**Kick-off: autonomous mobile transport robot**

We need a battery-driven robot that carries bins and parcels on its deck between workstations. The customer is an integrator that equips assembly plants, and looks after the fleet with its own technicians. We will build 60 a year. It is a middle-priced product.

**Work**
- Payload 200 kg, for an 8-hour shift on one charge.
- It moves in any direction, sideways too, without turning first, and turns on the spot. Straight ahead it does at least 0.8 m/s with full load.
- From top speed, fully loaded, it brakes within 0.4 m, also when the power fails.
- It raises a loaded carrier by at least 60 mm within 10 s.
- It follows floor lines where a plant has them, and otherwise finds its own way.

**Limits**
- At most 900 x 620 mm, and 450 mm high with the lift down. At most 180 kg, for the plants' goods lifts.
- Floors are uneven: one wheel may stand 8 mm higher than its neighbour. Keep 20 mm free underneath.
- Indoors, dry, 5 to 40 °C, IP30.

**Interfaces**
- Top modules bolt to four M8 threads in the deck, 446 mm across by 402 mm along.
- Carriers have four conical seats of 120 degrees underneath, 398 mm across by 572 mm along.
- The plants' chargers are made for 44 V batteries and give 20 A, and 24 V on two auxiliary contacts.

**People**
- It detects people all round, near the floor. EN ISO 3691-4 applies.
- A dead robot can be pushed away by hand.
- One technician swaps the battery without lifting gear (15 kg at most), and renews worn running surfaces on site.

**Making it**
We are an automation builder with a sheet-metal and machine shop. Hardened steel moulds won't pay back at this volume, and two fitters assemble each robot.

## Design

**What the loads come to**

I assume 150 kg for the robot. With 200 kg on top, each wheel carries 350 x 9.81 / 4 = 860 N. A stop at 1.5 m/s² needs 350 x 1.5 = 525 N at the floor. The lift must work even if the carrier rocks on two diagonal seats, so each lifting point is sized for half the payload, 981 N.

**Moving sideways**

Two driven wheels with castors can't move sideways. Steered drive wheels can, but each needs a second motor and a slewing bearing. Four Mecanum wheels do it with four motors and no steering. They cost many small rollers and some grip, which dry indoor floors should allow.

Each wheel is 156.5 mm across, with eight rollers at 45 degrees. Like wheels stand on a diagonal.

**Fitting four drives between the wheels**

Each drive's bearing housing starts 62 mm from the centre plane. An in-line motor with brake and encoder is 136 mm long before any gearbox. Widening the robot to the full 620 mm would add only about 33 mm a side. So the gearbox is a right-angle one and the motor stands upright, its top 314 mm above the floor, still below the deck frame's level.

The motor gives 0.8 N m, 2.0 at its peak. Through 25:1 at 90 % that is 18 and 45 N m at the wheel. The stop above needs 525 x 0.078 / 4 = 10 N m. The gearbox bears 40 N m and 64 at its peak, the coupling 26 and 52. At 119 rpm the robot does 0.97 m/s.

Two 6204 bearings sit with their middles 38 mm apart in one bore of a milled aluminium housing. The outer one lies in a nose inside the cupped hub, so the wheel's middle overhangs it by only 18 mm. At peak torque a Mecanum wheel also pushes sideways with 45 / 0.07825 = 575 N. The point of contact also wanders 25 mm to each side as a roller passes. At worst the axle bends with 860 x 0.043 + 575 x 0.078 = 82 N m, or about 104 MPa in its 20 mm of C45, and with much the same stress where the wheel's keyway starts.

**Rollers that can be renewed**

Each roller has an aluminium core with polyurethane moulded on, two sealed needle bearings and a hardened pin. The discs that hold it are 6.35 mm S355, laser-cut, with tabs bent to stand square to the rollers. Cast wheel sides would need patterns; bent sheet needs a reamed hole, a milled face and milled reliefs at each tab.

A fitted shoulder screw of 5 mm joins pin and tab at each end. If one screw took the whole wheel load, its shear would be 860 / 19.5 = 44 MPa. Two screws free a roller with the wheel in place.

**Keeping four wheels on an uneven floor**

With four rigid wheels one would lift, and a Mecanum robot with a wheel in the air drives off course. Four sprung wheels would need guides and would sink under load. Instead the front drives are bolted down, and the rear pair hangs in a channel beam that swings 2 degrees each way between rubber buffers. Measured between the wheels' middles that is 362 x sin 2° = 12.6 mm.

The body thus stands on three points. A load far back and to one side leans until the rocker meets a buffer.

**A steel path from deck to floor**

The lower plate is 12.7 mm steel and carries everything, with its weight low. Two side frames stand on it, joined by tabs, slots and welds to two bulkheads between them and a 9.53 mm deck frame on top. All these plates are laser-cut in our own shop. Stainless posts with blind M8 threads stand on the deck frame and pass through the cover with 1 mm of play.

**Lifting without filling the middle**

A scissor table would stack its folded height on the deck and cover the way out for the battery. Four screw jacks under the deck frame leave the middle free. Each has a stepper with a self-locking Tr10x2 screw. At 1.5 N m, with a quarter of it useful, it pushes 2π x 1.5 x 0.25 / 0.002 = 1,180 N, so two alone lift the payload. At 300 rpm the 70 mm take 7 s.

The jacks hang 41 mm beyond the side frames' ends. There each arm of the deck frame is 90 mm wide, and bends with 981 x 41 / 1,362 = 30 MPa.

**Seeing round the robot**

Two 270-degree scanners hang upside down in opposite corners and look through a slot between lower plate and cover. The wheels end 224 mm from the centre plane and their hoods' walls at 230.8, so that the scanners see along the sides. Sheet aprons close the back of the slot and the cover's underside. Two line cameras look down through the lower plate.

**Skin and guards at 60 a year**

The cover is one ABS thermoforming. Its wall varies, so frames are jigged from the outer face and glued behind the openings for hatches and console, whose steel plates then lie flush. The four wheel hoods make 240 pieces a year, enough for an aluminium injection mould without slides.

**Supply, stopping and cables**

The 44 V, 30 Ah battery stands upright beside the control tray. The current for drives and lift passes a service plug, a 50 A fuse and two contactors in series. Scanners and stop button act on a safety controller, which ramps the drives down before it drops torque and contactors.

Each motor has a spring-applied brake of 0.65 N m. Without power the four give 4 x 0.65 x 25 / 0.078 = 830 N, or 2.4 m/s² with full load and up to 5.5 empty. A button in the rear wall lifts them from separate cells while it is held, so a dead robot rolls.

Leads run through grommets and four loom clips. Those to the rear motors have slack for the rocker, and none crosses the battery.

**Assembly and service**

Wheels, drives, rocker, jacks and welded frame are built as units. Drives and rocker are bolted to the lower plate from above, then come motors, aprons, hoods and frame. The jacks slide into open slots from the robot's ends. The cover goes on with six screws, and battery, console and hatches come last. For service the cover comes off, and frame and looms stay.

**Check against the brief**

- Payload 200 kg: not shown yet. Fatigue at the axle's keyway and the wheel tabs' reliefs, and how far off centre a load may stand, are to be worked out before the load test.
- Size: met, 805 x 555 x 406 mm against 900 x 620 x 450, over the cover's flared rim and the lowered pins.
- Mass: about 160 kg by the model's volumes against 180, so the wheel loads above rise by 3 %; to be weighed.
- Any direction, turning on the spot: met by four driven Mecanum wheels. With a load, sideways speed is held to 0.5 m/s for stability.
- Speed: met at the battery's nominal 44 V, with about 0.89 m/s against 0.8, and 0.97 at the motors' rated 48 V; what a low battery gives is to be worked out.
- Braking: 0.97² / (2 x 1.5) = 0.31 m, and 0.20 m without power, both without reaction time. The ramp leaves 0.09 s for that. The times of scanner, controller and drives must be added up, and the ramp made steeper if they take longer; to be tested, with the grip.
- Lift: met, 70 mm in 7 s against 60 in 10, if the carrier's seats start no more than 10 mm above the lowered pins; the customer has yet to give their height.
- Uneven floor: met for one raised wheel, about 11 mm even when both rear wheels touch at their inner ends. With 8 mm under both wheels of a diagonal, the rocker meets its buffers and a wheel can lift. We must ask whether the plants have such floors; if so, the rocker needs about 3 degrees each way.
- Room underneath: met, 24.6 mm against 20.
- Shift: 90 % of 1,320 Wh at an estimated 146 W, with half of the trips loaded and no accessory, gives 8.1 h. That is thin, and to be tested. Ageing by 2 % uses the margin up, and the 10 kg above the assumed mass may do so too, so the battery needs more capacity, within 15 kg.
- Line following and free navigation: hardware provided; to be tested.
- IP30 and 5 to 40 °C: to be tested.
- M8 pattern, carrier seats: met, 446 x 402 and 398 x 572 mm, the pins with 120-degree points.
- Charger: 44 V, 20 A and the 24 V contacts match; the type of its plug is an open question to the customer.
- Detection and EN ISO 3691-4: detection all round is missed, the rest is to be assessed. A wedge beside the hoods, up to about 60 mm wide, stays unseen, and the robot could start sideways against a foot in it. Before release each side needs a pressure-sensitive edge below the scanners' view, within the 33 mm that the width limit leaves, and the robot a start slow enough for that edge to stop it. Still to be worked out are the edge's profile and its seat on the lower plate's rim, how far it gives after it switches, the starting speed that this allows, and a way for its leads to the safety controller that keeps the scanners' slot clear; the model that follows has no such edge yet.
- Pushing by hand: provided for; the effort is to be tested.
- Battery: met with a bare deck, 12 kg with a handle. A top module over the hatch must come off first, and above 15 kg that is no job for one technician without lifting gear. Heavier modules must leave the hatch and the way up from it free.
- Running surfaces: met, roller by roller from below, once the robot is raised; a stand for that is still to be chosen.
- Making: met for moulds, as aluminium ones do for hoods and roller tyres. Assembly by two fitters is to be tried; their heaviest lift is the 35 kg lower plate.
- Cost: not costed; parts and hours must be priced before release. The 32 rollers are the largest share of small parts.

design.py (build123d, millimetres) builds the pieces and their assembly, and ends with product, the parts list, where each made piece names the folder of its shop programs. Its other words: bodies: what moves as one, the first standing still; joins: how the copies of a body hold; joints: a tree, each at 0 in the pose drawn; holds_by: the pair that keeps a setting, or hand, or load; flexible: thin and springy; stops: copies that meet at the end of a range; couples: gears, screws, belts and cables; rolls: how it runs on the floor; cables: drawn only; order: each copy with the way it comes from, and how far; show: about six seconds of the product at work; along: threaded on before the wire is fixed; bends: pressed aside as the other moves; carries: the load of its use; yearly: how many are made in a year; spec: the ratings, loads, sizes and flows of such a product; drives: what moves each axis; tools: tool points with their payload; unit: two parts of one bought reducer or screw. Part 1 of 4:

FILE: design.py
"""A transport robot on four Mecanum wheels. The console end is -y; the robot's left is +x."""

import functools
import math

from build123d import *


# ---- Body ----
LENGTH, WIDTH, HEIGHT = 800, 550, 402
CORNER, RIM_R, TOP_R, EDGE_R = 62, 20, 100, 28  # the cut corners of the rim run out into round ones at the deck
RIM_Z, WALL = 72, 5  # the mean wall, on which no fit depends; as formed it is thicker on the deck and its corners, and thinner toward the rim
DRAFT, DRAFT_Z = 1.1, 190  # the shell's walls lean in, and have the full size at this height
RECESS_W, RECESS_FLARE, RECESS_R, RECESS_EDGE_R = 256, 8, 8, 10
SLOPE, SLOPE_Z = 36, 243
PANEL_T, SEAM = 3.04, 0.5
LOAD_X, LOAD_Y, LOAD_D, LOAD_PROUD, LOAD_SHANK = 223, 201, 32, 0.5, 21  # a top module stands on the posts with feet 4 high or more, clear of pins and ring pulls
POST_PLAY, SCANNER_PLAY = 1, 2  # the shell grows against the steel by 0.5 at its corners, from 23 to 45 C
LIFT_X, LIFT_Y, LIFT_HOLE_D, LIFT_PROUD, LIFT_CONE, LIFT_TIP_D, LIFT = 199, 286, 30, 3.5, 120, 3, 70
PORTHOLE_Z, PORTHOLE_D = 214, 75
RELEASE_Z, RELEASE_HOLE = 300, 19.5  # the button in the rear wall that lifts the brakes while it is held

# ---- Hatches ----
TOP_HATCH_Y, TOP_HATCH_L, TOP_HATCH_W = 35, 404, 258
TOP_WING_Y, TOP_WING_L, TOP_WING_W, TOP_WING_R, TOP_STEP_R = 39, 338, 389, 30, 12
TOP_SCREWS = [(x, TOP_HATCH_Y + y) for x in (-100, 100) for y in (-191.5, 191.5)]
TOP_PULL_X, TOP_PULL_Y = 114.5, 42
COVER, COVER_R = 80, 6
COVER_SCREWS = [(x, y) for x in (-33, 33) for y in (-33, 33)]
WELL_SCREWS = [(x, y) for x in (-61, 61) for y in (-29.5, 29.5)]
WELL_W, WELL_SPAN, WELL_DEPTH, WELL_L, WELL_HOLE = 44, 140, 30, 84, 20.5
SIDE_HATCH, SIDE_HATCH_Z, SIDE_PULL_UP = (192, 217, 20), 258.5, 3
SIDE_SCREWS = [(x, y) for x in (-60.5, 60.5) for y in (-95, 95)]
PULL, PULL_T, PULL_HOLE = (76, 58, 3), 2.5, (50, 50, 6)
PULL_SCREWS = [(x, y) for x in (-31.5, 31.5) for y in (-22.5, 22.5)]

# ---- Console: x across, y up the slope from its lower edge ----
CONSOLE_PLATE, CONSOLE_Y = (232, 227, 20), 134.5
CONSOLE_SCREWS = [(x, CONSOLE_Y + y) for x in (-60.5, 60.5) for y in (-106, 106)]
PANEL_Y, PANEL_BEZEL, PANEL_CUTOUT, PANEL_DEPTH = 157.5, (200, 147, 5), (192, 138), 30
SCREEN, SCREEN_UP = (154, 88), 9.5
FOIL_RIM, FOIL_DEPTH = 5, 0.3  # the front foil lies sunk inside the bezel's rim
PANEL_CLAMPS = [(x, y) for x in (-86, 86) for y in (-45, 45)]
ROW_Y, STOP_X, BUTTON_XS = 51, -87, (-42, -6.5, 91.5)
PORT_X, PORT_YS = 35, (67.5, 37)
STOP_THREAD, BUTTON_THREAD, PORT_THREAD, PANEL_PLAY = 22, 19, 24, 0.3  # IEC 60947-5-1: a hole of 22.3

# ---- Frames behind the hatches and the console ----
# Each is jigged from the shell's outer face and bonded with elastic polyurethane. A seat is milled where the wall is thick, and glue fills where it is thin,
# so that hatches lie flush and the shell at its height whatever the wall
FRAME_T, FRAME_STANDOFF_D, FRAME_STANDOFF_L = 4.76, 7.1, 5
FRAME_BACK = PANEL_T + FRAME_STANDOFF_L  # under the outer face
FRAME_SEAT, FRAME_SEAT_H, FRAME_PLAY = FRAME_BACK - FRAME_T, 5, 0.8
TOP_WINDOW, TOP_WINDOW_Y, TOP_LAND = (352, 328, 12), 34, 10
SIDE_WINDOW, SIDE_LAND = (172, 172, 15), 6
CONSOLE_WINDOW, CONSOLE_LUG_R, CONSOLE_LAND = (220, 215, 14), 9, 12
SHELL_SCREWS = [(x, TOP_WING_Y + y) for x in (-185, 185) for y in (-134, 0, 134)]

WHEEL_D, WHEELBASE, TRACK = 156.5, 394, 362  # the wheels stand inside the scanners' line of sight along the sides
AXLE_Z = WHEEL_D / 2
ROLLERS, ROLLER_ANGLE, ROLLER_CIRCLE_R = 8, 45, 61
ROLLER_L, ROLLER_R, ROLLER_END_R, TYRE_EDGE_R = 76, WHEEL_D / 2 - ROLLER_CIRCLE_R, 12, 1.5
CORE_R, CORE_END_R = 12, 8
CORE_GROOVE_W, CORE_GROOVES = 3.15, [(0, 21.5), (-15, 20), (15, 20), (-30, 16.5), (30, 16.5)]  # they key the tyre: middle, diameter
NEEDLE_D, NEEDLE_SEAT_D, NEEDLE_L = 12.01, 11.97, 12  # needle bearing HK 0812-2RS, its cup in an R6 seat
THRUST_D, THRUST_BORE, THRUST_T, END_PLAY = 16, 7.97, 1.5, 0.2
PIN_D, PIN_L, PIN_THREAD = 7.99, ROLLER_L + 2 * (THRUST_T + END_PLAY), 14
FIT_D, FIT_DEPTH = 5, 5  # H7 in each tab and in each end of the pin: the shoulder of a fitted screw places the pin and carries its load in shear
SHOULDER_D, SHOULDER_L, SHOULDER_THREAD_L = 4.98, 10, 8
DISC_T, DISC_GAP, DISC_BEND_R = 6.35, 73, 9.5
TAB_INNER, TAB_OUTER, TAB_RELIEF, TAB_NOSE, TAB_NOSE_W = 49, 70, 7, 11, 8
TAB_SEAT, TAB_SEAT_T = 8.2, 6  # each tab is faced after bending, from the disc's pilot and dowel, down to so far past its hole
HUB_D, HUB_PILOT_D, HUB_PILOT_L, HUB_SCREW_R, HUB_THREAD = 84, 63, 6, 37.5, 12
HUB_RECESS_D, HUB_RECESS_L, HUB_CUP_D, HUB_CUP_L = 34, 10, 59, 39  # the cup goes over the housing's nose
HUB_L = DISC_GAP + 2 * HUB_PILOT_L
HUB_SCREWS = [(HUB_SCREW_R * math.cos(a), HUB_SCREW_R * math.sin(a)) for a in (math.radians(45 + 90 * k) for k in range(4))]
HUB_DOWEL, HUB_DOWEL_D, HUB_DOWEL_SEAT_D, HUB_DOWEL_DEPTH = (-HUB_SCREW_R, 0), 4, 3.98, 8  # it clocks each disc

# ---- Drives: distances from the robot's centre plane ----
RATIO = 25
GEARBOX_X, GEARBOX_CUBE, GEARBOX_H, SPIGOT_D = 32, 60, 100, 50
HOUSING_X, HOUSING_L, HOUSING_W, HOUSING_H = GEARBOX_X + GEARBOX_CUBE / 2, 113, 84, 66
NOSE_D, NOSE_L = 57, 41
CIRCLIP_D, CIRCLIP_T, CIRCLIP_GROOVE, CIRCLIP_LAND = 49.5, 1.75, 1.85, 3.25  # DIN 472, 47 x 1.75
BEARING_END = HOUSING_X + HOUSING_L - CIRCLIP_LAND - CIRCLIP_T
SPIGOT_DEPTH, CHAMBER_D, COUPLING_L, COUPLING_HUB_L = 4, 42, 50, 17
BEARING_BORE, BEARING_D, BEARING_W, COLLAR_D, COLLAR_L = 20, 47, 14, 26, 24  # ball bearing 6204
SEAT_DEPTH = CIRCLIP_LAND + CIRCLIP_T + 2 * BEARING_W + COLLAR_L + 0.2
COUPLING_X = HOUSING_X + SPIGOT_DEPTH
AXLE_X = COUPLING_X + COUPLING_L - COUPLING_HUB_L
AXLE_STUB_D, AXLE_SEAT_D, AXLE_WHEEL_D, AXLE_THREAD = 17.98, 20.01, 19.98, 18
AXLE_STUB_L = BEARING_END - 2 * BEARING_W - COLLAR_L - AXLE_X
SPACER_L = TRACK / 2 - HUB_L / 2 + HUB_CUP_L - BEARING_END
WASHER_X, WASHER_D, WASHER_T = TRACK / 2 + HUB_L / 2 - HUB_RECESS_L, 32, 5
AXLE_L = WASHER_X - 0.5 - AXLE_X
KEY_W, KEYWAY_DEPTH, HUB_KEYWAY = 6, 3.5, 2.8  # DIN 6885
STUB_KEY, WHEEL_KEY = (9.5, 16), (96, 32)  # middle along the axle, length
FLANGE_SCREWS = [(y, z) for y in (-35.5, 35.5) for z in (-24, 24)]
END_THREAD, MOUNT_THREAD, DOWEL_D, DOWEL_SEAT_D, DOWEL_DEPTH = 14, 18, 6, 5.97, 12
MOUNT_X = 106
MOUNT_SCREWS = [(MOUNT_X + x, y) for x in (-18, 18) for y in (-32, 32)]
MOUNT_DOWELS = [(MOUNT_X, y) for y in (-32, 32)]
HOUSING_WINDOW_X, HOUSING_WINDOW = 91, (44, 22, 7)
MOTOR_SQUARE, MOTOR_L, BRAKE_L, ENCODER_L, MOTOR_FLANGE_T = 60, 78, 34, 24, 7
MOTOR_SCREWS = [(x, y) for x in (-24.75, 24.75) for y in (-24.75, 24.75)]  # IEC 60 flange: bolt circle 70

# ---- Lower plate ----
RISER_T, BASE_T, BASE_EDGE = 7.94, 12.7, 2
BASE_TOP = AXLE_Z - HOUSING_H / 2 - RISER_T
WHEEL_WINDOW = (95, 156, 6)
CAMERA_Y, CAMERA_HOLE_D = 329, 84
SCANNER_X, SCANNER_Y, SCANNER_W, SCANNER_TOP, SCANNER_BODY_H, SCANNER_H = 217, 342, 80, 122, 52, 95

# ---- Rocker: it swings freely between its buffers, so that both rear wheels bear alike and both trunnions too ----
ROCK = 2
BEAM_T, BEAM_R, BEAM_L, BEAM_INSIDE, BEAM_DROP, BEAM_WINDOW = 6.35, 6.5, 268, 101, 30, (132, 64, 5)
BEAM_SEAT = 56  # from the middle to each flange's milled face
TRUNNION_D, TRUNNION_L, TRUNNION_PILOT_D, TRUNNION_PILOT_L = 19.95, 22, 19.98, 5
TRUNNION_FLANGE_D, TRUNNION_FLANGE_T = 52, 5
TRUNNION_SCREWS = [(x, y) for x in (-13.5, 13.5) for y in (-13.5, 13.5)]
BUSH_BORE, BUSH_D, BUSH_OVER, BUSH_FLANGE_T = 20, 23, 0.05, 1.5  # wrapped bush ISO 3547, oversize until pressed in
BLOCK_W, BLOCK_T, BLOCK_OVER, BLOCK_CUT, BLOCK_SCREW_X = 76, 20, 18, 3, 27
BLOCK_Y = BEAM_SEAT + TRUNNION_FLANGE_T + 0.1 + BUSH_FLANGE_T + BLOCK_T / 2
BUFFER_X = 119

# ---- Frame ----
DECK_T, DECK, DECK_WINDOW, DECK_WINDOW_Y = 9.53, (484, 650, 20), (352, 336, 12), 30
DECK_NOTCH_W, DECK_FRONT, DECK_REAR = 304, -172, 245
DECK_Z = HEIGHT - FRAME_BACK - DECK_T
SIDE_X, SIDE_T, SIDE_R, SIDE_L, SIDE_FOOT = 182, 6.35, 8, 224, 46
SIDE_FACE = SIDE_X + SIDE_T
WING_L, WING_ROOT_Z, WING_TIP_H = 490, 315, 20
FOOT_SCREWS, FOOT_DOWEL = [(215, y) for y in (-80, 0, 80)], (215, 40)
TENON_L, TENON_PLAY, DECK_TENON_YS, BULKHEAD_TENON_ZS = 30, 0.4, (-215, 215), (90, 180)  # tabs and slots hold the plates for welding
SIDE_CABLE_HOLES, CABLE_HOLE_D = [(0, PORTHOLE_Z), (-74, 284), (74, 284)], 40
CLIP_Y, CLIP_SCREW_Z = 190, 368
HATCH_PLUG_Z = 366  # the top hatch's lead is unplugged here, inside the right side frame
SWITCHGEAR_YS, SWITCHGEAR_Z, SWITCHGEAR_PITCH = (62, 0, -62), 115, 64
POLE_X, POLE_Z, BUS_W, BUS_T = 12, 48, 14, 3.04  # the contactors' terminals, and the bar between them
CONVERTER_Z = 342
CONVERTER_SCREWS = [(y, z) for y in (-78, 78) for z in (-20, 20)]
HORN_W, HORN_SPAN, HORN_H, HORN_L, HORN_HOLE_D = 100, 156, 75, 90, 66
HORN_FEET = [(x, y) for x in (-67, 67) for y in (-30, 30)]
HORN_SCREWS = [(x, y) for x in (-34, 34) for y in (-34, 34)]
BULKHEAD_Y, BULKHEAD_T, BULKHEAD_R, BULKHEAD_TOP, BULKHEAD_LIP = 98, 4.76, 5, 232, 36
BULKHEAD_FACE = BULKHEAD_Y + BULKHEAD_T
SERVO_X, SERVO_Z = 84, 184  # the wheel hood lifts out past one side of each, the pivot block past the other
SERVO_SCREWS = [(x, z) for x in (-49, 49) for z in (-24, 24)]

# ---- Lift: four screw jacks under the deck frame ----
JACK_SPAN, JACK_W, JACK_L, JACK_BORE = 63.5, 57.15, 135, 30
JACK_TOP_SCREWS = [(x, y) for x in (-26, 26) for y in (-22, 22)]
GUIDE_BORE, GUIDE_D, GUIDE_SEAT_D, GUIDE_L = 28, 33.04, 33, 36  # sintered bush DIN 1850-3
GUIDE_SEAT_L, GUIDE_SLOT = 27, 33.4  # the rest of the bush is the jack's pilot: it slides from the robot's end to the bottom of a slot in the deck frame
STEPPER_PILOT_D, JACK_SCREWS = 38.1, [(x, y) for x in (-23.57, 23.57) for y in (-23.57, 23.57)]  # NEMA 24 with the holes of NEMA 23
JACK_PILOT_D, JACK_PILOT_DEPTH = 39, 2  # with play: the lead screw centres its motor in the lowered pin before the screws are tightened
THRUST_PLATE_T, THRUST_PLATE_HOLE, THRUST_BEARING_D, THRUST_BEARING_H, THRUST_COLLAR_H = 6.35, 11, 24, 4, 8  # needle thrust bearing AXK 1024 with its washers
RAM_D, RAM_Z, RAM_BORE, RAM_BORE_DEPTH = 27.95, 266, 11, 88
RAM_L = HEIGHT + LIFT_PROUD - RAM_Z
NUT_THREAD, NUT_THREAD_L, FINE_PITCH, LEAD = 16, 10, 1, 2
PEG_D, PEG_UP, PEG_DEPTH, PEG_L, PEG_SLOT = 6, 18, 7.2, 20, 6.2  # headless screw ISO 2342 with a plain shank
PEG_Z = RAM_Z + PEG_UP - DECK_Z
SENSOR_THREAD, SENSOR_GAP, SENSOR_ZS = 8, 0.8, [RAM_Z - DECK_Z + up for up in (3, LIFT - 3)]  # they sense the pin's foot 3 before each end, without touching

# ---- Brackets, battery and control tray ----
BRACKET_T, BRACKET_R = 2.28, 2.28
SCANNER_SCREWS = [(-22, -22), (-22, 22), (22, -22)]  # none lies under the lift motor
SCANNER_POST_T, SCANNER_POST_R, SCANNER_POST_X, SCANNER_POST_W, SCANNER_FOOT_X, SCANNER_SEAT = 4.76, 5, 42, 36, 73, 60
SCANNER_FEET = [(64, y) for y in (-9, 9)]
GANTRY_Y, GANTRY_W, GANTRY_SPAN, GANTRY_H, GANTRY_L = 317, 100, 156, 55.5, 42
GANTRY_FEET = [(x, y) for x in (-67, 67) for y in (-12, 12)]
CAMERA_SCREWS = [(x, y) for x in (-22, 22) for y in (-12, 12)]
BATTERY, BATTERY_X, BATTERY_PLAY, PAD_T, PAD_SQUEEZE = (165, 170, 290), 92, 1, 8, 2.6  # it stands upright beside the control tray
PAN_T, PAN_H, PAN_LIP_W = 3.04, 25, 100
PAN_SCREWS = [(x, y) for x in (-62, 62) for y in (-62, 62)]
BATTERY_Z = BASE_TOP + PAN_T
TRAY, TRAY_T = (320, 2 * (BULKHEAD_Y + BULKHEAD_LIP), 8), 6.35
TRAY_TOP = BULKHEAD_TOP + TRAY_T
LIP_Y, STRAP_X, STRAP_W, STRAP_SPAN, STRAP_PITCH = 120, 130, 50, 256, 28
STRAP_SCREWS = [(STRAP_X + s * STRAP_PITCH / 2, y) for s in (-1, 1) for y in (-LIP_Y, LIP_Y)]
TRAY_SCREWS = [(x, y) for x in (-STRAP_X - STRAP_PITCH / 2, 0) for y in (-LIP_Y, LIP_Y)]
FUSE_AT, RELEASE_AT = (54, -111), (54, 111)
COMPUTER_AT = (-82, 0)  # under the tray
COMPUTER_SCREWS = [(x, y) for x in (-68, 68) for y in (-35, 35)]
RAIL_AT, RAIL_L, RAIL_PITCH, RAIL_H = (-72, -88), 144, 124, 7.5  # EN 60715 rail, 35 x 7.5
SAFETY_X, SWITCH_X, TERMINALS_X, END_CLAMP_XS = -100, -52, -24, (-136, -8)
BOARD_T, STANDOFF_L = 1.6, 12
BOARD_Z = BULKHEAD_TOP + STANDOFF_L
POWER_BOARD_AT, POWER_BOARD = (-77, 7), (156, 88, 3)
SIGNAL_BOARD_AT, SIGNAL_BOARD = (-70, 92), (120, 76, 3)
BOARD_HOLE_IN, BOARD_HOLE_D = 5, 3.2
POWER_IN, POWER_MINUS, POWER_RETURN = (-67, -6), (67, 18), (-66, 22)
POWER_OUTS = [(x, 26) for x in (-44, -21, 2, 25, 48)]  # plugs: four drives, then the brake chopper
POWER_PEGS, POWER_PEG_D = [(-6.2, -3), (6.2, -3)], 3  # of those plugs and of the converter's return
POWER_LIFTS, POWER_LOGIC, POWER_CAN = [(x, -31) for x in (-30, -12, 6, 24)], (44, -31), (-48, -34)
SIGNAL_PLUGS = {"supply": (-42, -29), "can": (-20, -29), "buttons": (4, -29), "accessory": (34, -29)}
SIGNAL_LIGHTS = [(x, 29) for x in (-36, -12, 12, 36)]

# ---- Guards behind the scanners' slot ----
HOOD_T, HOOD_R, HOOD_RISE, HOOD_EDGE_R, HOOD_DRAFT = 2.5, 84, 8, 12, 0.6  # the round top stands over the axle by the rocker's travel
HOOD_INNER, HOOD_OUTER = 131, 230.5  # the shadow on a scanner's view along the side stays narrower than the 70 that it resolves
HOOD_BOSS_D, HOOD_BOSS_L, HOOD_LEDGE_T, HOOD_NOTCH = 10, 10, 4.5, (2 * BEAM_SEAT + 4, 88, 10)
HOOD_SCREWS, HOOD_LEDGES = [(152, y) for y in (-HOOD_R - 4, HOOD_R + 4)], [(HOOD_OUTER + 8.5, y) for y in (-50, 50)]
FLAP_T, FLAP_W, FLAP_OVER, FLAP_UNDER, FLAP_R = 1.5, 142, 58, 50, 30  # over and under the axle; it laps the hood's notch by 10
APRON_Z, APRON_GAP = BASE_TOP + 35, 1  # its edge stops the shell's rim before that meets a scanner
APRON_TOP, APRON_X, APRON_Y = APRON_Z + BRACKET_T, HOOD_OUTER + APRON_GAP, WHEELBASE / 2 + HOOD_R + APRON_GAP
APRON_END_W, APRON_SIDE_W, APRON_FOOT_W, APRON_FOOT_L, APRON_CAMERA_HOLE = 276, 252, 40, 26, 58
APRON_FEET = [(x, 17 - APRON_Y) for x in (-90, 90)]
LIGHT_X, LIGHT_Y, LIGHT_PITCH, LIGHT_WINDOW = 260, 385, 54, (38, 10, 2)  # one on each side, shining on the lower plate's rim and the floor

CLEAR = {3: 3.4, 4: 4.5, 5: 5.5, 6: 6.6, 8: 9}  # ISO 273, medium
PITCH = {3: 0.5, 4: 0.7, 5: 0.8, 6: 1, 8: 1.25, 12: 1.75, 16: 2}
SINK = {4: 8.96, 5: 11.2}  # ISO 10642 heads
TAP_DRILL = {3: 2.5, 4: 3.3, 5: 4.2, 6: 5, 8: 6.8, 12: 10.2}
STANDOFF_HOLE, CLINCH_HOLE, LEAD_IN, EDGE = 4.2, 5.4, 0.5, 0.3

UP = (Align.CENTER, Align.CENTER, Align.MIN)
DOWN = (Align.CENTER, Align.CENTER, Align.MAX)
FLIP = Rot(180, 0, 0)
HALF_TURNS = [Rot(0, 0, 0), Rot(0, 0, 180)]


def sin(degrees):
    return math.sin(math.radians(degrees))


def cos(degrees):
    return math.cos(math.radians(degrees))


def lean(z):
    """How far the shell's wall stands inside the footprint at that height."""
    return (z - DRAFT_Z) * sin(DRAFT) / cos(DRAFT)


def side_plane(y, z):
    """On the outside of the left wall, x to the rear and y up."""
    return Plane(origin=(WIDTH / 2 - lean(z), y, z), x_dir=(0, 1, 0), z_dir=(cos(DRAFT), 0, sin(DRAFT)))


def moved(points, by):
    return [(x + by[0], y + by[1]) for x, y in points]


def both_ends(points):
    return [(s * x, s * y) for s in (1, -1) for x, y in points]


def in_plan(places, points):
    """Where the points of a pattern lie, seen from above, on each of the places."""
    return [tuple((place * Pos(x, y)).position)[:2] for place in places for x, y in points]


def board_holes(board):
    return [(x * (board[0] / 2 - BOARD_HOLE_IN), y * (board[1] / 2 - BOARD_HOLE_IN)) for x in (-1, 1) for y in (-1, 1)]


DECK_PLANE = Plane.XY.offset(HEIGHT)
CONSOLE_PLANE = Plane(origin=(0, -LENGTH / 2 + lean(SLOPE_Z) - 1, SLOPE_Z), x_dir=(1, 0, 0), z_dir=(0, -sin(SLOPE), cos(SLOPE)))
SIDE_HATCH_PLACES = [turn * side_plane(y, SIDE_HATCH_Z).location for turn in HALF_TURNS for y in (-WHEELBASE / 2, WHEELBASE / 2)]
SCANNER_PLACES = [turn * Pos(-SCANNER_X, -SCANNER_Y) * Rot(0, 0, 45) for turn in HALF_TURNS]  # x points into the robot
LOAD_POINTS = [(x, y) for x in (-LOAD_X, LOAD_X) for y in (-LOAD_Y, LOAD_Y)]
LIFT_POINTS = [(x, y) for y in (-LIFT_Y, LIFT_Y) for x in (LIFT_X, -LIFT_X)]
LIGHT_PLACES = [Pos(0, -LIGHT_Y, APRON_TOP), Pos(LIGHT_X, 0, APRON_TOP) * Rot(0, 0, 90)]  # those of the front and left apron
RELEASE_PLANE = Plane(origin=(0, LENGTH / 2 - lean(RELEASE_Z), RELEASE_Z), x_dir=(-1, 0, 0), z_dir=(0, cos(DRAFT), sin(DRAFT)))
WHEEL_POINTS = [(x * TRACK / 2, y * WHEELBASE / 2) for x in (-1, 1) for y in (-1, 1)]

HOODS = [Pos(0, y, BASE_TOP) * turn for y in (-WHEELBASE / 2, WHEELBASE / 2) for turn in HALF_TURNS]  # x points out along the axle
SWITCHGEAR_SCREWS = [(0, -SWITCHGEAR_PITCH / 2), (0, SWITCHGEAR_PITCH / 2)]
LIGHT_SCREWS = [(-LIGHT_PITCH / 2, 0), (LIGHT_PITCH / 2, 0)]
TRAY_PLACE = Pos(Z=TRAY_TOP)
FUSE, RELEASE = [TRAY_PLACE * Pos(*point) * Rot(0, 0, 90) for point in (FUSE_AT, RELEASE_AT)]
COMPUTER_PLACE = Pos(*COMPUTER_AT, BULKHEAD_TOP) * Rot(0, 0, -90) * FLIP

# Holes of the lower plate and of the apron
FRONT_MOUNTS = moved(both_ends(MOUNT_SCREWS), (0, -WHEELBASE / 2))
BLOCK_DOWELS = [(0, WHEELBASE / 2 + y) for y in (-BLOCK_Y, BLOCK_Y)]
BLOCK_MOUNTS = [(x, y) for _, y in BLOCK_DOWELS for x in (-BLOCK_SCREW_X, BLOCK_SCREW_X)]
FRONT_DOWELS, FRAME_DOWELS = moved(both_ends(MOUNT_DOWELS), (0, -WHEELBASE / 2)), both_ends([FOOT_DOWEL])
SCANNER_MOUNTS = in_plan(SCANNER_PLACES, SCANNER_FEET)
BASE_TAPS = {
    8: both_ends(FOOT_SCREWS) + BLOCK_MOUNTS, 6: FRONT_MOUNTS, 5: SCANNER_MOUNTS,
    4: in_plan(HOODS, HOOD_SCREWS) + both_ends(APRON_FEET) + moved(PAN_SCREWS, (BATTERY_X, 0)),
}
BASE_REAMED = {DOWEL_D: FRONT_DOWELS + BLOCK_DOWELS, DOWEL_SEAT_D: FRAME_DOWELS}
APRON_NUTS = moved(GANTRY_FEET, (0, -GANTRY_Y)) + in_plan(LIGHT_PLACES, LIGHT_SCREWS) + in_plan(HOODS[::2], HOOD_LEDGES)

JACK_MOUNTS = [screw for point in LIFT_POINTS for screw in moved(JACK_TOP_SCREWS, point)]

# Tapped holes of the side frame (y, z), the bulkhead (x, z) and its lip, and the control tray
SIDE_TAPS = [
    *[screw for y in SWITCHGEAR_YS for screw in moved(SWITCHGEAR_SCREWS, (y, SWITCHGEAR_Z))],
    *moved(CONVERTER_SCREWS, (0, CONVERTER_Z)),
    *moved(HORN_FEET, (0, PORTHOLE_Z)),
    *[(y, CLIP_SCREW_Z) for y in (-CLIP_Y, CLIP_Y)],
    *[(y, HATCH_PLUG_Z) for _, y in SWITCHGEAR_SCREWS],
]
BULKHEAD_TAPS = [p for x in (-SERVO_X, SERVO_X) for p in moved(SERVO_SCREWS, (x, SERVO_Z))]
LIP_TAPS = sorted({(x, y) for x, y in both_ends(TRAY_SCREWS + STRAP_SCREWS) if y < 0})
RAIL_SCREWS = moved([(-RAIL_PITCH / 2, 0), (RAIL_PITCH / 2, 0)], RAIL_AT)
TRAY_TAPS = in_plan([COMPUTER_PLACE], COMPUTER_SCREWS) + in_plan([FUSE, RELEASE], SWITCHGEAR_SCREWS) + RAIL_SCREWS
STANDOFF_POINTS = moved(board_holes(POWER_BOARD), POWER_BOARD_AT) + moved(board_holes(SIGNAL_BOARD), SIGNAL_BOARD_AT)


# ---- Features that many pieces share ----


def drilled(plane, points, d, depth):
    """Plain holes from a plane down, as a tool body."""
    with BuildPart() as tool:
        with BuildSketch(plane):
            with Locations(*points):
                Circle(d / 2)
        extrude(amount=-depth)
    return tool.part


def turned(profile):
    """A body of revolution about z from its (radius, z) corners."""
    with BuildPart() as body:
        with BuildSketch(Plane.XZ):
            with BuildLine():
                Polyline(*profile, close=True)
            make_face()
        revolve(axis=Axis.Z)
    return body.part


def at(plane, points):
    return [plane.location * Pos(x, y) for x, y in points]


def sunk(plane, points, size, depth):
    """Countersunk clearance holes."""
    head, hole = SINK[size] / 2, CLEAR[size] / 2
    tool = turned([(0, 0), (head, 0), (hole, hole - head), (hole, -depth), (0, -depth)])
    return [place * tool for place in at(plane, points)]


def drill_depth(size, thread):
    return math.ceil(thread + 3 * PITCH[size])


def blind_taps(plane, points, size, thread):
    """Blind tapped holes, with the rest of the core hole and the drill's point."""
    core, depth = TAP_DRILL[size] / 2, drill_depth(size, thread)
    tool = turned([(0, 0), (size / 2, 0), (size / 2, -thread), (core, -thread), (core, -depth), (0, -depth - 0.6 * core)])
    return [place * tool for place in at(plane, points)]


def folded(middle_line, thickness, radius):
    """The section of a bent sheet from the corners of its middle line."""
    with BuildSketch() as section:
        with BuildLine():
            FilletPolyline(*middle_line, radius=radius + thickness / 2)
        trace(line_width=thickness)
    return section.sketch


def hat(inside, span, height, length):
    """A top-hat bracket along y: feet on z = 0, crown up to height."""
    x, low, high = inside / 2 + BRACKET_T / 2, BRACKET_T / 2, height - BRACKET_T / 2
    section = folded([(-span / 2, low), (-x, low), (-x, high), (x, high), (x, low), (span / 2, low)], BRACKET_T, BRACKET_R)
    with BuildPart() as bracket:
        extrude(Plane.XZ * section, amount=length / 2, both=True)
        fillet(bracket.edges().filter_by(Axis.Z).filter_by(lambda e: abs(e.center().X) > span / 2 - 0.1), 4)
    return bracket.part


# ---- Shell and hatches ----


def plan(radius, inset=0):
    """The footprint with its cut corners."""
    with BuildSketch() as outline:
        Rectangle(WIDTH - 2 * inset, LENGTH - 2 * inset)
        chamfer(outline.vertices(), CORNER - inset * (2 - math.sqrt(2)))
        fillet(outline.vertices(), radius - inset)
    return outline.sketch


@functools.cache
def hull(inset=0, run_out=0):
    """The shell's outer body or, with an inset, the room inside it; run_out carries it on below the rim."""
    levels = (RIM_Z - run_out, HEIGHT - inset)
    sections = [Pos(Z=z) * plan(RIM_R + (TOP_R - RIM_R) * (z - RIM_Z) / (HEIGHT - RIM_Z), inset + lean(z)) for z in levels]
    up_slope, half = CONSOLE_PLANE.y_dir, RECESS_W / 2 + inset
    with BuildPart() as body:
        skin = loft(sections, ruled=True, mode=Mode.PRIVATE).faces()
        add(Solid(Shell([Face(face.outer_wire()) if face.is_planar else face for face in skin])))  # the flat walls are true planes
        fillet(body.edges().group_by(Axis.Z)[-1], EDGE_R - inset)
        with BuildSketch(Plane(origin=CONSOLE_PLANE.origin, x_dir=(-1, 0, 0), z_dir=up_slope)) as recess:
            Polygon((-half, -inset), (half, -inset), (half + RECESS_FLARE, 300), (-half - RECESS_FLARE, 300), align=None)
            fillet(recess.vertices().group_by(Axis.Y)[0], RECESS_R + inset)
        extrude(amount=LENGTH / 2, both=True, mode=Mode.SUBTRACT)
        walls = body.faces().filter_by(lambda f: abs(f.normal_at().dot(up_slope)) < 1e-6 and abs(f.center().X) < half + RECESS_FLARE)
        edges = [e for f in walls for e in f.edges()]
        fillet([e for e in edges if sum(e.is_same(other) for other in edges) == 1], RECESS_EDGE_R - inset)
    return body.part


def rounded(size, y=0, grow=0):
    """A rounded rectangle from (width, length, radius)."""
    with BuildSketch() as outline:
        with Locations((0, y)):
            RectangleRounded(size[0] + 2 * grow, size[1] + 2 * grow, size[2] + grow)
    return outline.sketch


def top_hatch_outline(grow=0):
    with BuildSketch() as outline:
        add(rounded((TOP_WING_W, TOP_WING_L, TOP_WING_R), TOP_WING_Y, grow))
        add(rounded((TOP_HATCH_W, TOP_HATCH_L, TOP_STEP_R), TOP_HATCH_Y, grow))
        steps = outline.vertices().filter_by(lambda v: abs(abs(v.X) - TOP_HATCH_W / 2 - grow) < 0.01 and abs(v.Y - TOP_WING_Y) < TOP_WING_L / 2 + 1)
        fillet(steps, TOP_STEP_R - grow)
    return outline.sketch


def console_window():
    """The opening in the console's frame: lugs for the screws, a bay for the lower port's nut."""
    with BuildSketch() as outline:
        add(rounded(CONSOLE_WINDOW, CONSOLE_Y))
        with Locations(*CONSOLE_SCREWS):
            Circle(CONSOLE_LUG_R, mode=Mode.SUBTRACT)
        with Locations((PORT_X, PORT_YS[1])):
            Circle(PORT_THREAD / 2 + 3)
        fillet(outline.vertices().filter_by(lambda v: abs(v.X) < 80), 3.5)
    return outline.sketch


SCANNER_NOTCH = (SCANNER_W / 2, SCANNER_W + 2 * SCANNER_PLAY)


def frame_seats():
    """The outlines of the seats behind the top hatch, the console and a side hatch."""
    return top_hatch_outline(TOP_LAND + FRAME_PLAY), rounded(CONSOLE_PLATE, CONSOLE_Y, CONSOLE_LAND + FRAME_PLAY), rounded(SIDE_HATCH, grow=SIDE_LAND + FRAME_PLAY)


@functools.cache
def make_shell():
    openings = [DECK_PLANE.offset(1) * top_hatch_outline(SEAM), CONSOLE_PLANE.offset(1) * rounded(CONSOLE_PLATE, CONSOLE_Y, SEAM)]
    openings += [Plane(place).offset(1) * rounded(SIDE_HATCH, grow=SEAM) for place in SIDE_HATCH_PLACES]
    top, console, side = frame_seats()
    seats = [plane.offset(-FRAME_SEAT) * seat for plane, seat in ((DECK_PLANE, top), (CONSOLE_PLANE, console), *[(Plane(place), side) for place in SIDE_HATCH_PLACES])]
    cuts = [drilled(DECK_PLANE.offset(1), points, d, WALL + 2) for points, d in ((LOAD_POINTS, LOAD_D + 2 * POST_PLAY), (LIFT_POINTS, LIFT_HOLE_D))]
    cuts += [turn * drilled(side_plane(0, PORTHOLE_Z).offset(1), [(0, 0)], PORTHOLE_D, WALL + 2) for turn in HALF_TURNS]
    cuts.append(drilled(RELEASE_PLANE.offset(1), [(0, 0)], RELEASE_HOLE, WALL + 2))
    cuts += [place * Pos(-SCANNER_W / 2, 0, SCANNER_TOP + SCANNER_PLAY) * Box(*SCANNER_NOTCH, RIM_Z, align=DOWN) for place in SCANNER_PLACES]
    with BuildPart() as shell:
        add(hull())
        add(hull(WALL, 1), mode=Mode.SUBTRACT)
        for opening in openings:
            extrude(opening, amount=-WALL - 2, mode=Mode.SUBTRACT)
        for seat in seats:
            extrude(seat, amount=-FRAME_SEAT_H, mode=Mode.SUBTRACT)
        add(cuts, mode=Mode.SUBTRACT)
    return shell.part


def backing_frame(outline, window, screws):
    """Its glued face is z = 0; a clinch standoff takes each screw of the hatch."""
    with BuildPart() as frame:
        extrude(outline, amount=-FRAME_T)
        extrude(window, amount=-FRAME_T, mode=Mode.SUBTRACT)
        add(drilled(Plane.XY, screws, FRAME_STANDOFF_D, FRAME_T), mode=Mode.SUBTRACT)
    return frame.part


def make_top_frame():
    """The shell stands on the deck frame with it, and is screwed down through it."""
    with BuildPart() as frame:
        add(backing_frame(top_hatch_outline(TOP_LAND), rounded(TOP_WINDOW, TOP_WINDOW_Y), TOP_SCREWS))
        add(sunk(Plane.XY, SHELL_SCREWS, 4, FRAME_T), mode=Mode.SUBTRACT)
    return frame.part


def make_hatch_frame():
    return backing_frame(rounded(SIDE_HATCH, grow=SIDE_LAND), rounded(SIDE_WINDOW), SIDE_SCREWS)


def make_console_frame():
    return backing_frame(rounded(CONSOLE_PLATE, CONSOLE_Y, CONSOLE_LAND), console_window(), CONSOLE_SCREWS)


def pull_holes(place):
    """What a ring pull needs in a hatch: its opening and four screw holes."""
    return [extrude(place * rounded(PULL_HOLE), amount=-PANEL_T), drilled(Plane(place), PULL_SCREWS, CLEAR[4], PANEL_T)]


TOP_PULLS = [turn * Rot(0, 0, 90) for turn in (Pos(TOP_PULL_X, TOP_PULL_Y), Pos(-TOP_PULL_X, TOP_PULL_Y) * Rot(0, 0, 180))]
SIDE_PULL = Pos(0, SIDE_PULL_UP)


def make_top_hatch():
    outline, opening = top_hatch_outline(), rounded((COVER, COVER, COVER_R), grow=SEAM)
    cuts = [*pull_holes(TOP_PULLS[0]), *pull_holes(TOP_PULLS[1]), *sunk(Plane.XY, TOP_SCREWS + WELL_SCREWS, 4, PANEL_T)]
    with BuildPart() as hatch:
        extrude(outline, amount=-PANEL_T)
        extrude(opening, amount=-PANEL_T, mode=Mode.SUBTRACT)
        add(cuts, mode=Mode.SUBTRACT)
    return hatch.part


def make_connector_cover():
    with BuildPart() as cover:
        extrude(rounded((COVER, COVER, COVER_R)), amount=-PANEL_T)
        add(sunk(Plane.XY, COVER_SCREWS, 4, PANEL_T), mode=Mode.SUBTRACT)
    return cover.part


def make_connector_well():
    with BuildPart() as well:
        add(hat(WELL_W, WELL_SPAN, WELL_DEPTH, WELL_L))
        add(drilled(Plane.XY.offset(BRACKET_T), COVER_SCREWS + WELL_SCREWS, CLINCH_HOLE, BRACKET_T), mode=Mode.SUBTRACT)
        add(drilled(Plane.XY.offset(WELL_DEPTH), [(0, 0)], WELL_HOLE, BRACKET_T), mode=Mode.SUBTRACT)
    return well.part


def make_side_hatch():
    cuts = [*pull_holes(SIDE_PULL), *sunk(Plane.XY, SIDE_SCREWS, 4, PANEL_T)]
    with BuildPart() as hatch:
        extrude(rounded(SIDE_HATCH), amount=-PANEL_T)
        add(cuts, mode=Mode.SUBTRACT)
    return hatch.part


def make_console_plate():
    with BuildPart() as plate:
        with BuildSketch():
            add(rounded(CONSOLE_PLATE, CONSOLE_Y))
            add(rounded((*PANEL_CUTOUT, 2), PANEL_Y), mode=Mode.SUBTRACT)
            for points, thread in (([(STOP_X, ROW_Y)], STOP_THREAD), ([(x, ROW_Y) for x in BUTTON_XS], BUTTON_THREAD), ([(PORT_X, y) for y in PORT_YS], PORT_THREAD)):
                with Locations(*points):
                    Circle((thread + PANEL_PLAY) / 2, mode=Mode.SUBTRACT)
        extrude(amount=-PANEL_T)
        add(sunk(Plane.XY, CONSOLE_SCREWS, 4, PANEL_T), mode=Mode.SUBTRACT)
    return plate.part


POST_H, POST_RELIEF_D, POST_RELIEF_L, POST_THREAD, LOAD_THREAD_L = FRAME_BACK + LOAD_PROUD, 13, 4, 16, 20


def make_load_post():
    """M8 for the load, blind so that nothing falls into the robot; an M16 shank in the deck frame."""
    head, shank, neck = LOAD_D / 2, POST_THREAD / 2, POST_RELIEF_D / 2
    with BuildPart() as post:
        add(turned([(0, -LOAD_SHANK), (shank - 1.5, -LOAD_SHANK), (shank, 1.5 - LOAD_SHANK), (shank, -POST_RELIEF_L), (neck, -POST_RELIEF_L), (neck, 0), (head, 0), (head, POST_H), (0, POST_H)]))
        chamfer(post.edges().filter_by(GeomType.CIRCLE).sort_by(Axis.Z)[-1], LEAD_IN)
        add(blind_taps(Plane.XY.offset(POST_H), [(0, 0)], 8, LOAD_THREAD_L), mode=Mode.SUBTRACT)
    return post.part


# ---- Lower plate and frame ----


def lower_plate_outline():
    notch = SCANNER_W / 2
    with BuildSketch() as outline:
        add(plan(RIM_R))
        with Locations(*SCANNER_PLACES):
            with Locations((-notch, 0)):
                SlotCenterToCenter(2 * notch, 2 * notch, mode=Mode.SUBTRACT)
        tips = outline.vertices().filter_by(lambda v: any(abs(abs((p.inverse() * Pos(v.X, v.Y)).position.Y) - notch) < 0.01 and -2 * notch < (p.inverse() * Pos(v.X, v.Y)).position.X < -1 for p in SCANNER_PLACES))
        fillet(tips, 3)
    return outline.sketch


def make_lower_plate():
    """Its top is z = 0."""
    with BuildPart() as plate:
        with BuildSketch():
            add(lower_plate_outline())
            with Locations(*WHEEL_POINTS):
                RectangleRounded(*WHEEL_WINDOW, mode=Mode.SUBTRACT)
            with Locations((0, -CAMERA_Y), (0, CAMERA_Y)):
                Circle(CAMERA_HOLE_D / 2, mode=Mode.SUBTRACT)
        extrude(amount=-BASE_T)
        fillet(plate.faces().sort_by(Axis.Z)[-1].outer_wire().edges(), BASE_EDGE)
        for d, points in (*BASE_TAPS.items(), *BASE_REAMED.items()):
            add(drilled(Plane.XY, points, d, BASE_T), mode=Mode.SUBTRACT)
    return plate.part


def make_side_frame():
    """The left one as it stands; the right one is the same piece turned round."""
    x, z = SIDE_X + SIDE_T / 2, BASE_TOP + SIDE_T / 2
    face = Plane.YZ.offset(SIDE_FACE)
    with BuildPart() as frame:
        extrude(Plane.XZ * folded([(x, WING_ROOT_Z), (x, z), (SIDE_X + SIDE_FOOT, z)], SIDE_T, SIDE_R), amount=SIDE_L / 2, both=True)
        with BuildSketch(face):
            half = [(SIDE_L / 2, WING_ROOT_Z), (WING_L / 2, DECK_Z - WING_TIP_H), (WING_L / 2, DECK_Z)]
            Polygon(*half, *[(-y, z) for y, z in half[::-1]], align=None)
            with Locations(*[(y, DECK_Z) for y in DECK_TENON_YS]):
                Rectangle(TENON_L, 2 * (DECK_T - 1))
        extrude(amount=-SIDE_T)
        with BuildSketch(face):
            with Locations(*[(s * (BULKHEAD_Y + BULKHEAD_T / 2), z) for s in (-1, 1) for z in BULKHEAD_TENON_ZS]):
                Rectangle(BULKHEAD_T + TENON_PLAY, TENON_L + TENON_PLAY)
        extrude(amount=-SIDE_T, mode=Mode.SUBTRACT)
        fillet(frame.edges().filter_by(Axis.X).filter_by(lambda e: abs(e.center().Z - WING_ROOT_Z) < 0.01), 30)
        fillet(frame.edges().filter_by(Axis.Z).group_by(Axis.X)[-1], 8)
        add(drilled(face, SIDE_CABLE_HOLES, CABLE_HOLE_D, SIDE_T), mode=Mode.SUBTRACT)
        add(drilled(face, SIDE_TAPS, 4, SIDE_T), mode=Mode.SUBTRACT)
        add(drilled(Plane.XY.offset(BASE_TOP + SIDE_T), FOOT_SCREWS, CLEAR[8], SIDE_T), mode=Mode.SUBTRACT)
        add(drilled(Plane.XY.offset(BASE_TOP + SIDE_T), [FOOT_DOWEL], DOWEL_D, SIDE_T), mode=Mode.SUBTRACT)
    return frame.part


def make_bulkhead():
    """The front one as it stands; its lip carries the control tray."""
    y, z = -BULKHEAD_Y - BULKHEAD_T / 2, BULKHEAD_TOP - BULKHEAD_T / 2
    with BuildPart() as bulkhead:
        extrude(Plane.YZ * folded([(y, BASE_TOP + SIDE_T + SIDE_R), (y, z), (-BULKHEAD_Y - BULKHEAD_LIP, z)], BULKHEAD_T, BULKHEAD_R), amount=SIDE_X, both=True)
        with BuildSketch(Plane.XZ.offset(BULKHEAD_FACE)):
            with Locations((0, BASE_TOP)):
                Rectangle(2 * SIDE_X, SIDE_T + SIDE_R, align=(Align.CENTER, Align.MIN))
            with Locations(*[(s * SIDE_X, z) for s in (-1, 1) for z in BULKHEAD_TENON_ZS]):
                Rectangle(2 * (SIDE_T - 1), TENON_L)
        extrude(amount=-BULKHEAD_T)
        chamfer(bulkhead.edges().filter_by(Axis.Z).group_by(Axis.Y)[0], BULKHEAD_LIP / 2)
        add(drilled(Plane.XZ.offset(BULKHEAD_FACE), BULKHEAD_TAPS, 4, BULKHEAD_T), mode=Mode.SUBTRACT)
        add(drilled(Plane.XY.offset(BULKHEAD_TOP), LIP_TAPS, 5, BULKHEAD_T), mode=Mode.SUBTRACT)
    return bulkhead.part


def make_deck_frame():
    """Its top is z = 0."""
    with BuildPart() as deck:
        with BuildSketch() as outline:
            RectangleRounded(*DECK)
            with Locations((0, DECK_FRONT - DECK[1] / 4), (0, DECK_REAR + DECK[1] / 4)):
                Rectangle(DECK_NOTCH_W, DECK[1] / 2, mode=Mode.SUBTRACT)
            fillet(outline.vertices().filter_by(lambda v: abs(v.X) < DECK_NOTCH_W / 2 + 1), 8)
            for x, y in LIFT_POINTS:
                with Locations((x, math.copysign(DECK[1] / 2, y))):
                    SlotCenterToCenter(DECK[1] - 2 * LIFT_Y, GUIDE_SLOT, rotation=90, mode=Mode.SUBTRACT)
            fillet(outline.vertices().filter_by(lambda v: abs(v.Y) > DECK[1] / 2 - 0.1 and abs(abs(v.X) - LIFT_X) < GUIDE_SLOT / 2 + 0.1), 4)
            add(rounded(DECK_WINDOW, DECK_WINDOW_Y), mode=Mode.SUBTRACT)
            with Locations(*[(s * (SIDE_X + SIDE_T / 2), y) for s in (-1, 1) for y in DECK_TENON_YS]):
                Rectangle(SIDE_T + TENON_PLAY, TENON_L + TENON_PLAY, mode=Mode.SUBTRACT)
        extrude(amount=-DECK_T)
        for points, d in ((LOAD_POINTS, POST_THREAD + 0.5), (TOP_SCREWS, 10), (SHELL_SCREWS, 4)):
            add(drilled(Plane.XY, points, d, DECK_T), mode=Mode.SUBTRACT)
        add(sunk(Plane.XY, JACK_MOUNTS, 5, DECK_T), mode=Mode.SUBTRACT)
    return deck.part


# ---- Guards ----


HOOD_BOSS_H, HOOD_STEP = APRON_TOP + HOOD_LEDGE_T - BASE_TOP, 0.3
HOOD_PARTING = Plane.XY.offset(HOOD_BOSS_H)  # the mould parts on a step, level with bosses and ledges


def hood_body(shrink, foot):
    """The hood's outside or, shrunk, its room, from that height up; the walls lean in."""
    slope, top = sin(HOOD_DRAFT) / cos(HOOD_DRAFT), 2 * HOOD_R
    middle, parting = AXLE_Z + HOOD_RISE - BASE_TOP, HOOD_BOSS_H
    low, high = [shrink + (z - parting) * slope for z in (foot, top)]
    r = (HOOD_R - shrink - (middle - parting) * slope) * cos(HOOD_DRAFT)
    y, z = r * cos(HOOD_DRAFT), middle + r * sin(HOOD_DRAFT)
    with BuildPart() as body:
        with BuildSketch(Plane.YZ.offset(HOOD_INNER - 1)):
            with BuildLine():
                ThreePointArc((y, z), (0, middle + r), (-y, z))
                Polyline((-y, z), (low - HOOD_R, foot), (HOOD_R - low, foot), (y, z))
            make_face()
        extrude(amount=HOOD_OUTER - HOOD_INNER + 2)
        with BuildSketch(Plane.XZ):
            Polygon((HOOD_INNER + low, foot), (HOOD_OUTER - low, foot), (HOOD_OUTER - high, top), (HOOD_INNER + high, top), align=None)
        extrude(amount=top, both=True, mode=Mode.INTERSECT)
        fillet(body.faces().sort_by(Axis.X)[-1].edges().filter_by(lambda e: e.center().Z > foot + 1), HOOD_EDGE_R - shrink)
    return body.part


def make_wheel_hood():
    """It stands on z = 0 over a wheel, with a notch for the drive. The apron hangs under its two ledges, and stays when it is lifted out."""
    with BuildPart() as hood:
        add(hood_body(0, HOOD_BOSS_H))
        with BuildSketch(HOOD_PARTING) as skirt:
            with Locations(((HOOD_INNER + HOOD_OUTER) / 2, 0)):
                Rectangle(HOOD_OUTER - HOOD_INNER + 2 * HOOD_STEP, 2 * (HOOD_R + HOOD_STEP))
            fillet(skirt.vertices().group_by(Axis.X)[-1], HOOD_EDGE_R + HOOD_STEP)
        extrude(amount=-HOOD_BOSS_H, taper=HOOD_DRAFT)
        for points, turn, depth in ((HOOD_SCREWS, 90, HOOD_BOSS_H), (HOOD_LEDGES, 0, HOOD_LEDGE_T)):
            for x, y in points:
                with BuildSketch(HOOD_PARTING):
                    with Locations((x, y - math.copysign(HOOD_BOSS_L / 2, y)) if turn else (x - HOOD_BOSS_L / 2, y)):
                        SlotCenterToCenter(HOOD_BOSS_L, HOOD_BOSS_D, rotation=turn)
                extrude(amount=-depth, taper=HOOD_DRAFT)
        add(hood_body(HOOD_T, -1), mode=Mode.SUBTRACT)
        add(hood_notch(), mode=Mode.SUBTRACT)
        with BuildSketch():
            with Locations(*HOOD_SCREWS, *HOOD_LEDGES):
                Circle(CLEAR[4] / 2 + 0.45)
        extrude(amount=HOOD_BOSS_H, taper=HOOD_DRAFT, mode=Mode.SUBTRACT)
    return hood.part


def hood_notch():
    half, top = HOOD_NOTCH[0] / 2, HOOD_NOTCH[1]
    with BuildPart() as notch:
        with BuildSketch(Plane.YZ.offset(HOOD_INNER - 1)) as outline:
            Polygon((-half - 3, -1), (half + 3, -1), (half, top), (-half, top), align=None)
            fillet(outline.vertices().group_by(Axis.Y)[-1], HOOD_NOTCH[2])
        extrude(amount=2 * HOOD_T + 1)
    return notch.part


def make_splash_flap():
    """On a drive housing's end, round its nose. It shuts the hood's notch from the wheel's side, hangs into the lower plate's window, and bends with the rocker."""
    with BuildPart() as flap:
        with BuildSketch() as outline:
            with Locations((0, -FLAP_UNDER)):
                Rectangle(FLAP_W, FLAP_UNDER + FLAP_OVER, align=(Align.CENTER, Align.MIN))
            fillet(outline.vertices().group_by(Axis.Y)[-1], FLAP_R)
            fillet(outline.vertices().group_by(Axis.Y)[0], 4)
            Circle(NOSE_D / 2, mode=Mode.SUBTRACT)
        extrude(amount=FLAP_T)
    return flap.part

def apron_edge():
    return plan(RIM_R + 1, WALL + lean(APRON_TOP) + APRON_GAP)


def make_apron():
    """Closes the shell's underside along the front and the left side, from one scanner to the other; the second is the same piece turned round.
    Its two flanges close the slot between the wheel hoods."""
    t, bend = BRACKET_T, BRACKET_T + BRACKET_R
    top, low, end, side, hem = APRON_Z + t / 2, BASE_TOP + t / 2, -APRON_Y - t / 2, APRON_X + t / 2, BASE_TOP + 0.5
    with BuildSketch() as outline:
        add(apron_edge())
        RectangleRounded(2 * APRON_X, 2 * APRON_Y, HOOD_EDGE_R + APRON_GAP, mode=Mode.SUBTRACT)
        with Locations(*SCANNER_PLACES):
            RectangleRounded(SCANNER_W + 2 * APRON_GAP, SCANNER_W + 2 * APRON_GAP, 3, mode=Mode.SUBTRACT)
            Rectangle(2 * (SCANNER_POST_X + SCANNER_POST_T + APRON_GAP), SCANNER_POST_W + 2 * APRON_GAP, mode=Mode.SUBTRACT)
        with Locations(*both_ends([(SCANNER_X, APRON_Y)])):
            Rectangle(2 * APRON_GAP, SCANNER_W / 2, mode=Mode.SUBTRACT)
        with Locations(*in_plan(HOODS, [(x, y - math.copysign(HOOD_BOSS_L / 2, y)) for x, y in HOOD_SCREWS])):
            SlotCenterToCenter(HOOD_BOSS_L, HOOD_BOSS_D + 2 * APRON_GAP, rotation=90, mode=Mode.SUBTRACT)
        with Locations((0, -APRON_Y)):
            Rectangle(APRON_END_W + 2 * t, 2 * (bend + t), mode=Mode.SUBTRACT)
        with Locations((APRON_X, 0)):
            Rectangle(2 * (bend + t), APRON_SIDE_W + 2 * t, mode=Mode.SUBTRACT)
    with BuildPart() as apron:
        extrude(Pos(Z=APRON_Z) * outline.faces().sort_by(Axis.Y)[0], amount=t, dir=(0, 0, 1))
        extrude(Plane.YZ * folded([(end - 3 * bend, top), (end, top), (end, hem)], t, BRACKET_R), amount=APRON_END_W / 2, both=True)
        extrude(Plane.XZ * folded([(side + 3 * bend, top), (side, top), (side, hem)], t, BRACKET_R), amount=APRON_SIDE_W / 2, both=True)
        for x, _ in APRON_FEET:
            with Locations((x, end, BASE_TOP)):
                Box(APRON_FOOT_W + 2 * t, t, bend + t, align=UP, mode=Mode.SUBTRACT)
            extrude(Plane.YZ.offset(x) * folded([(end, low + 3 * bend), (end, low), (APRON_FOOT_L - APRON_Y, low)], t, BRACKET_R), amount=APRON_FOOT_W / 2, both=True)
        for light in LIGHT_PLACES:
            extrude(light * rounded(LIGHT_WINDOW), amount=-t, mode=Mode.SUBTRACT)
        for points, d in (([(0, -CAMERA_Y)], APRON_CAMERA_HOLE), (APRON_NUTS, CLINCH_HOLE)):
            add(drilled(Plane.XY.offset(APRON_TOP), points, d, t), mode=Mode.SUBTRACT)
        add(drilled(Plane.XY.offset(BASE_TOP + t), APRON_FEET, CLEAR[4], t), mode=Mode.SUBTRACT)
    return apron.part


# ---- Lift ----

SENSOR_FACE = Plane(origin=(0, JACK_W / 2, 0), x_dir=(0, 0, 1), z_dir=(0, 1, 0))
PEG_FACE = Plane.XZ.offset(RAM_D / 2)
RAM_CONE_H = (RAM_D - LIFT_TIP_D) / 2 * cos(LIFT_CONE / 2) / sin(LIFT_CONE / 2)


def make_jack_housing():
    """Hangs from z = 0. The slot toward -y keeps the pin from turning and ends its travel."""
    seat, bore = GUIDE_SEAT_D / 2, JACK_BORE / 2
    bores = turned([(0, 0), (seat + LEAD_IN, 0), (seat, -LEAD_IN), (seat, -GUIDE_SEAT_L), (bore, -GUIDE_SEAT_L), (bore, LEAD_IN - JACK_L), (bore + LEAD_IN, -JACK_L), (0, -JACK_L)])
    with BuildPart() as housing:
        Box(JACK_SPAN, JACK_W, JACK_L, align=DOWN)
        add(bores, mode=Mode.SUBTRACT)
        with BuildSketch(Plane.XZ):
            with Locations((0, PEG_Z + LIFT / 2)):
                SlotCenterToCenter(LIFT, PEG_SLOT, rotation=90)
        extrude(amount=JACK_W / 2, mode=Mode.SUBTRACT)
        add(drilled(SENSOR_FACE, [(z, 0) for z in SENSOR_ZS], SENSOR_THREAD, JACK_W / 2), mode=Mode.SUBTRACT)
        for end, screws in ((Plane.XY, JACK_TOP_SCREWS), (Plane(FLIP).offset(JACK_L), JACK_SCREWS)):
            add(blind_taps(end, screws, 5, END_THREAD), mode=Mode.SUBTRACT)
    return housing.part


def thrust_plate_blank():
    with BuildPart() as plate:
        extrude(rounded((JACK_W, JACK_W, 3)), amount=THRUST_PLATE_T)
        for points, d in (([(0, 0)], THRUST_PLATE_HOLE), (JACK_SCREWS, CLEAR[5])):
            add(drilled(Plane.XY.offset(THRUST_PLATE_T), points, d, THRUST_PLATE_T), mode=Mode.SUBTRACT)
    return plate.part


def make_thrust_plate():
    """Between jack housing and motor, whose face is z = 0. The lead screw's thrust bearing stands on it."""
    with BuildPart() as plate:
        add(thrust_plate_blank())
        Cylinder(JACK_PILOT_D / 2, JACK_PILOT_DEPTH, align=UP, mode=Mode.SUBTRACT)
    return plate.part


def make_lift_pin():
    """Its blunt point finds a socket under the load. The lead screw's nut goes into its foot, which is z = 0."""
    outside, thread, core, bore = RAM_D / 2, NUT_THREAD / 2, (NUT_THREAD - FINE_PITCH) / 2, RAM_BORE / 2
    core_depth = NUT_THREAD_L + 4 * FINE_PITCH
    with BuildPart() as pin:
        add(turned([
            (thread, 0), (outside - LEAD_IN, 0), (outside, LEAD_IN), (outside, RAM_L - RAM_CONE_H), (LIFT_TIP_D / 2, RAM_L), (0, RAM_L),
            (0, RAM_BORE_DEPTH + 0.6 * bore), (bore, RAM_BORE_DEPTH), (bore, core_depth + 0.6 * (core - bore)), (core, core_depth), (core, NUT_THREAD_L + FINE_PITCH), (thread, NUT_THREAD_L + FINE_PITCH),
        ]))
        add(drilled(PEG_FACE, [(0, PEG_UP)], PEG_D, RAM_D / 2), mode=Mode.SUBTRACT)
    return pin.part


# ---- Mecanum wheel ----


def barrel(middle_r, end_r):
    with BuildPart() as body:
        with BuildSketch(Plane.XZ):
            with BuildLine():
                ThreePointArc((end_r, -ROLLER_L / 2), (middle_r, 0), (end_r, ROLLER_L / 2))
                Polyline((end_r, ROLLER_L / 2), (0, ROLLER_L / 2), (0, -ROLLER_L / 2), (end_r, -ROLLER_L / 2))
            make_face()
        revolve(axis=Axis.Z)
    return body.part


def core_body():
    with BuildPart() as body:
        add(barrel(CORE_R, CORE_END_R))
        for z, d in CORE_GROOVES:
            with Locations((0, 0, z - CORE_GROOVE_W / 2)):
                add(ring(2 * ROLLER_R, d, CORE_GROOVE_W), mode=Mode.SUBTRACT)
    return body.part


def tread():
    with BuildPart() as body:
        add(barrel(ROLLER_R, ROLLER_END_R))
        fillet(body.edges().filter_by(lambda e: abs(e.center().Z) > ROLLER_L / 2 - 0.1), TYRE_EDGE_R)
    return body.part


def make_roller_core():
    with BuildPart() as core:
        add(core_body())
        Hole(NEEDLE_SEAT_D / 2)
        chamfer(core.edges().filter_by(GeomType.CIRCLE).group_by(SortBy.RADIUS)[0], EDGE)
    return core.part


def make_roller_tyre():
    with BuildPart() as tyre:
        add(tread())
        add(core_body(), mode=Mode.SUBTRACT)
    return tyre.part


def make_roller_pin():
    fit = FIT_D / 2
    counterbore = turned([(0, 0), (fit + EDGE, 0), (fit, -EDGE), (fit, -FIT_DEPTH), (0, -FIT_DEPTH)])
    with BuildPart() as pin:
        Cylinder(PIN_D / 2, PIN_L)
        chamfer(pin.edges().filter_by(GeomType.CIRCLE), EDGE)
        for turn in (Location(), FLIP):
            end = Plane(turn).offset(PIN_L / 2)
            add([end * counterbore, *blind_taps(end, [(0, 0)], 4, PIN_THREAD)], mode=Mode.SUBTRACT)
    return pin.part


TAB_REACH = PIN_L / 2 + TAB_SEAT_T - DISC_T / 2  # from the roller's middle to the tab's middle plane
TAB_HOLE = Vector(-TAB_REACH * sin(ROLLER_ANGLE), DISC_GAP / 2 + DISC_T - TAB_REACH * cos(ROLLER_ANGLE))


def tab_plane(hand=1):
    """In the middle of the first tab, about its hole; z points to the roller."""
    return Plane(origin=(ROLLER_CIRCLE_R, hand * TAB_HOLE.X, TAB_HOLE.Y), x_dir=(1, 0, 0), z_dir=(0, hand * sin(ROLLER_ANGLE), cos(ROLLER_ANGLE)))


TAB_BACK = (TAB_HOLE.Y - DISC_T / 2) / sin(ROLLER_ANGLE)  # along the tab, from its hole to the knee
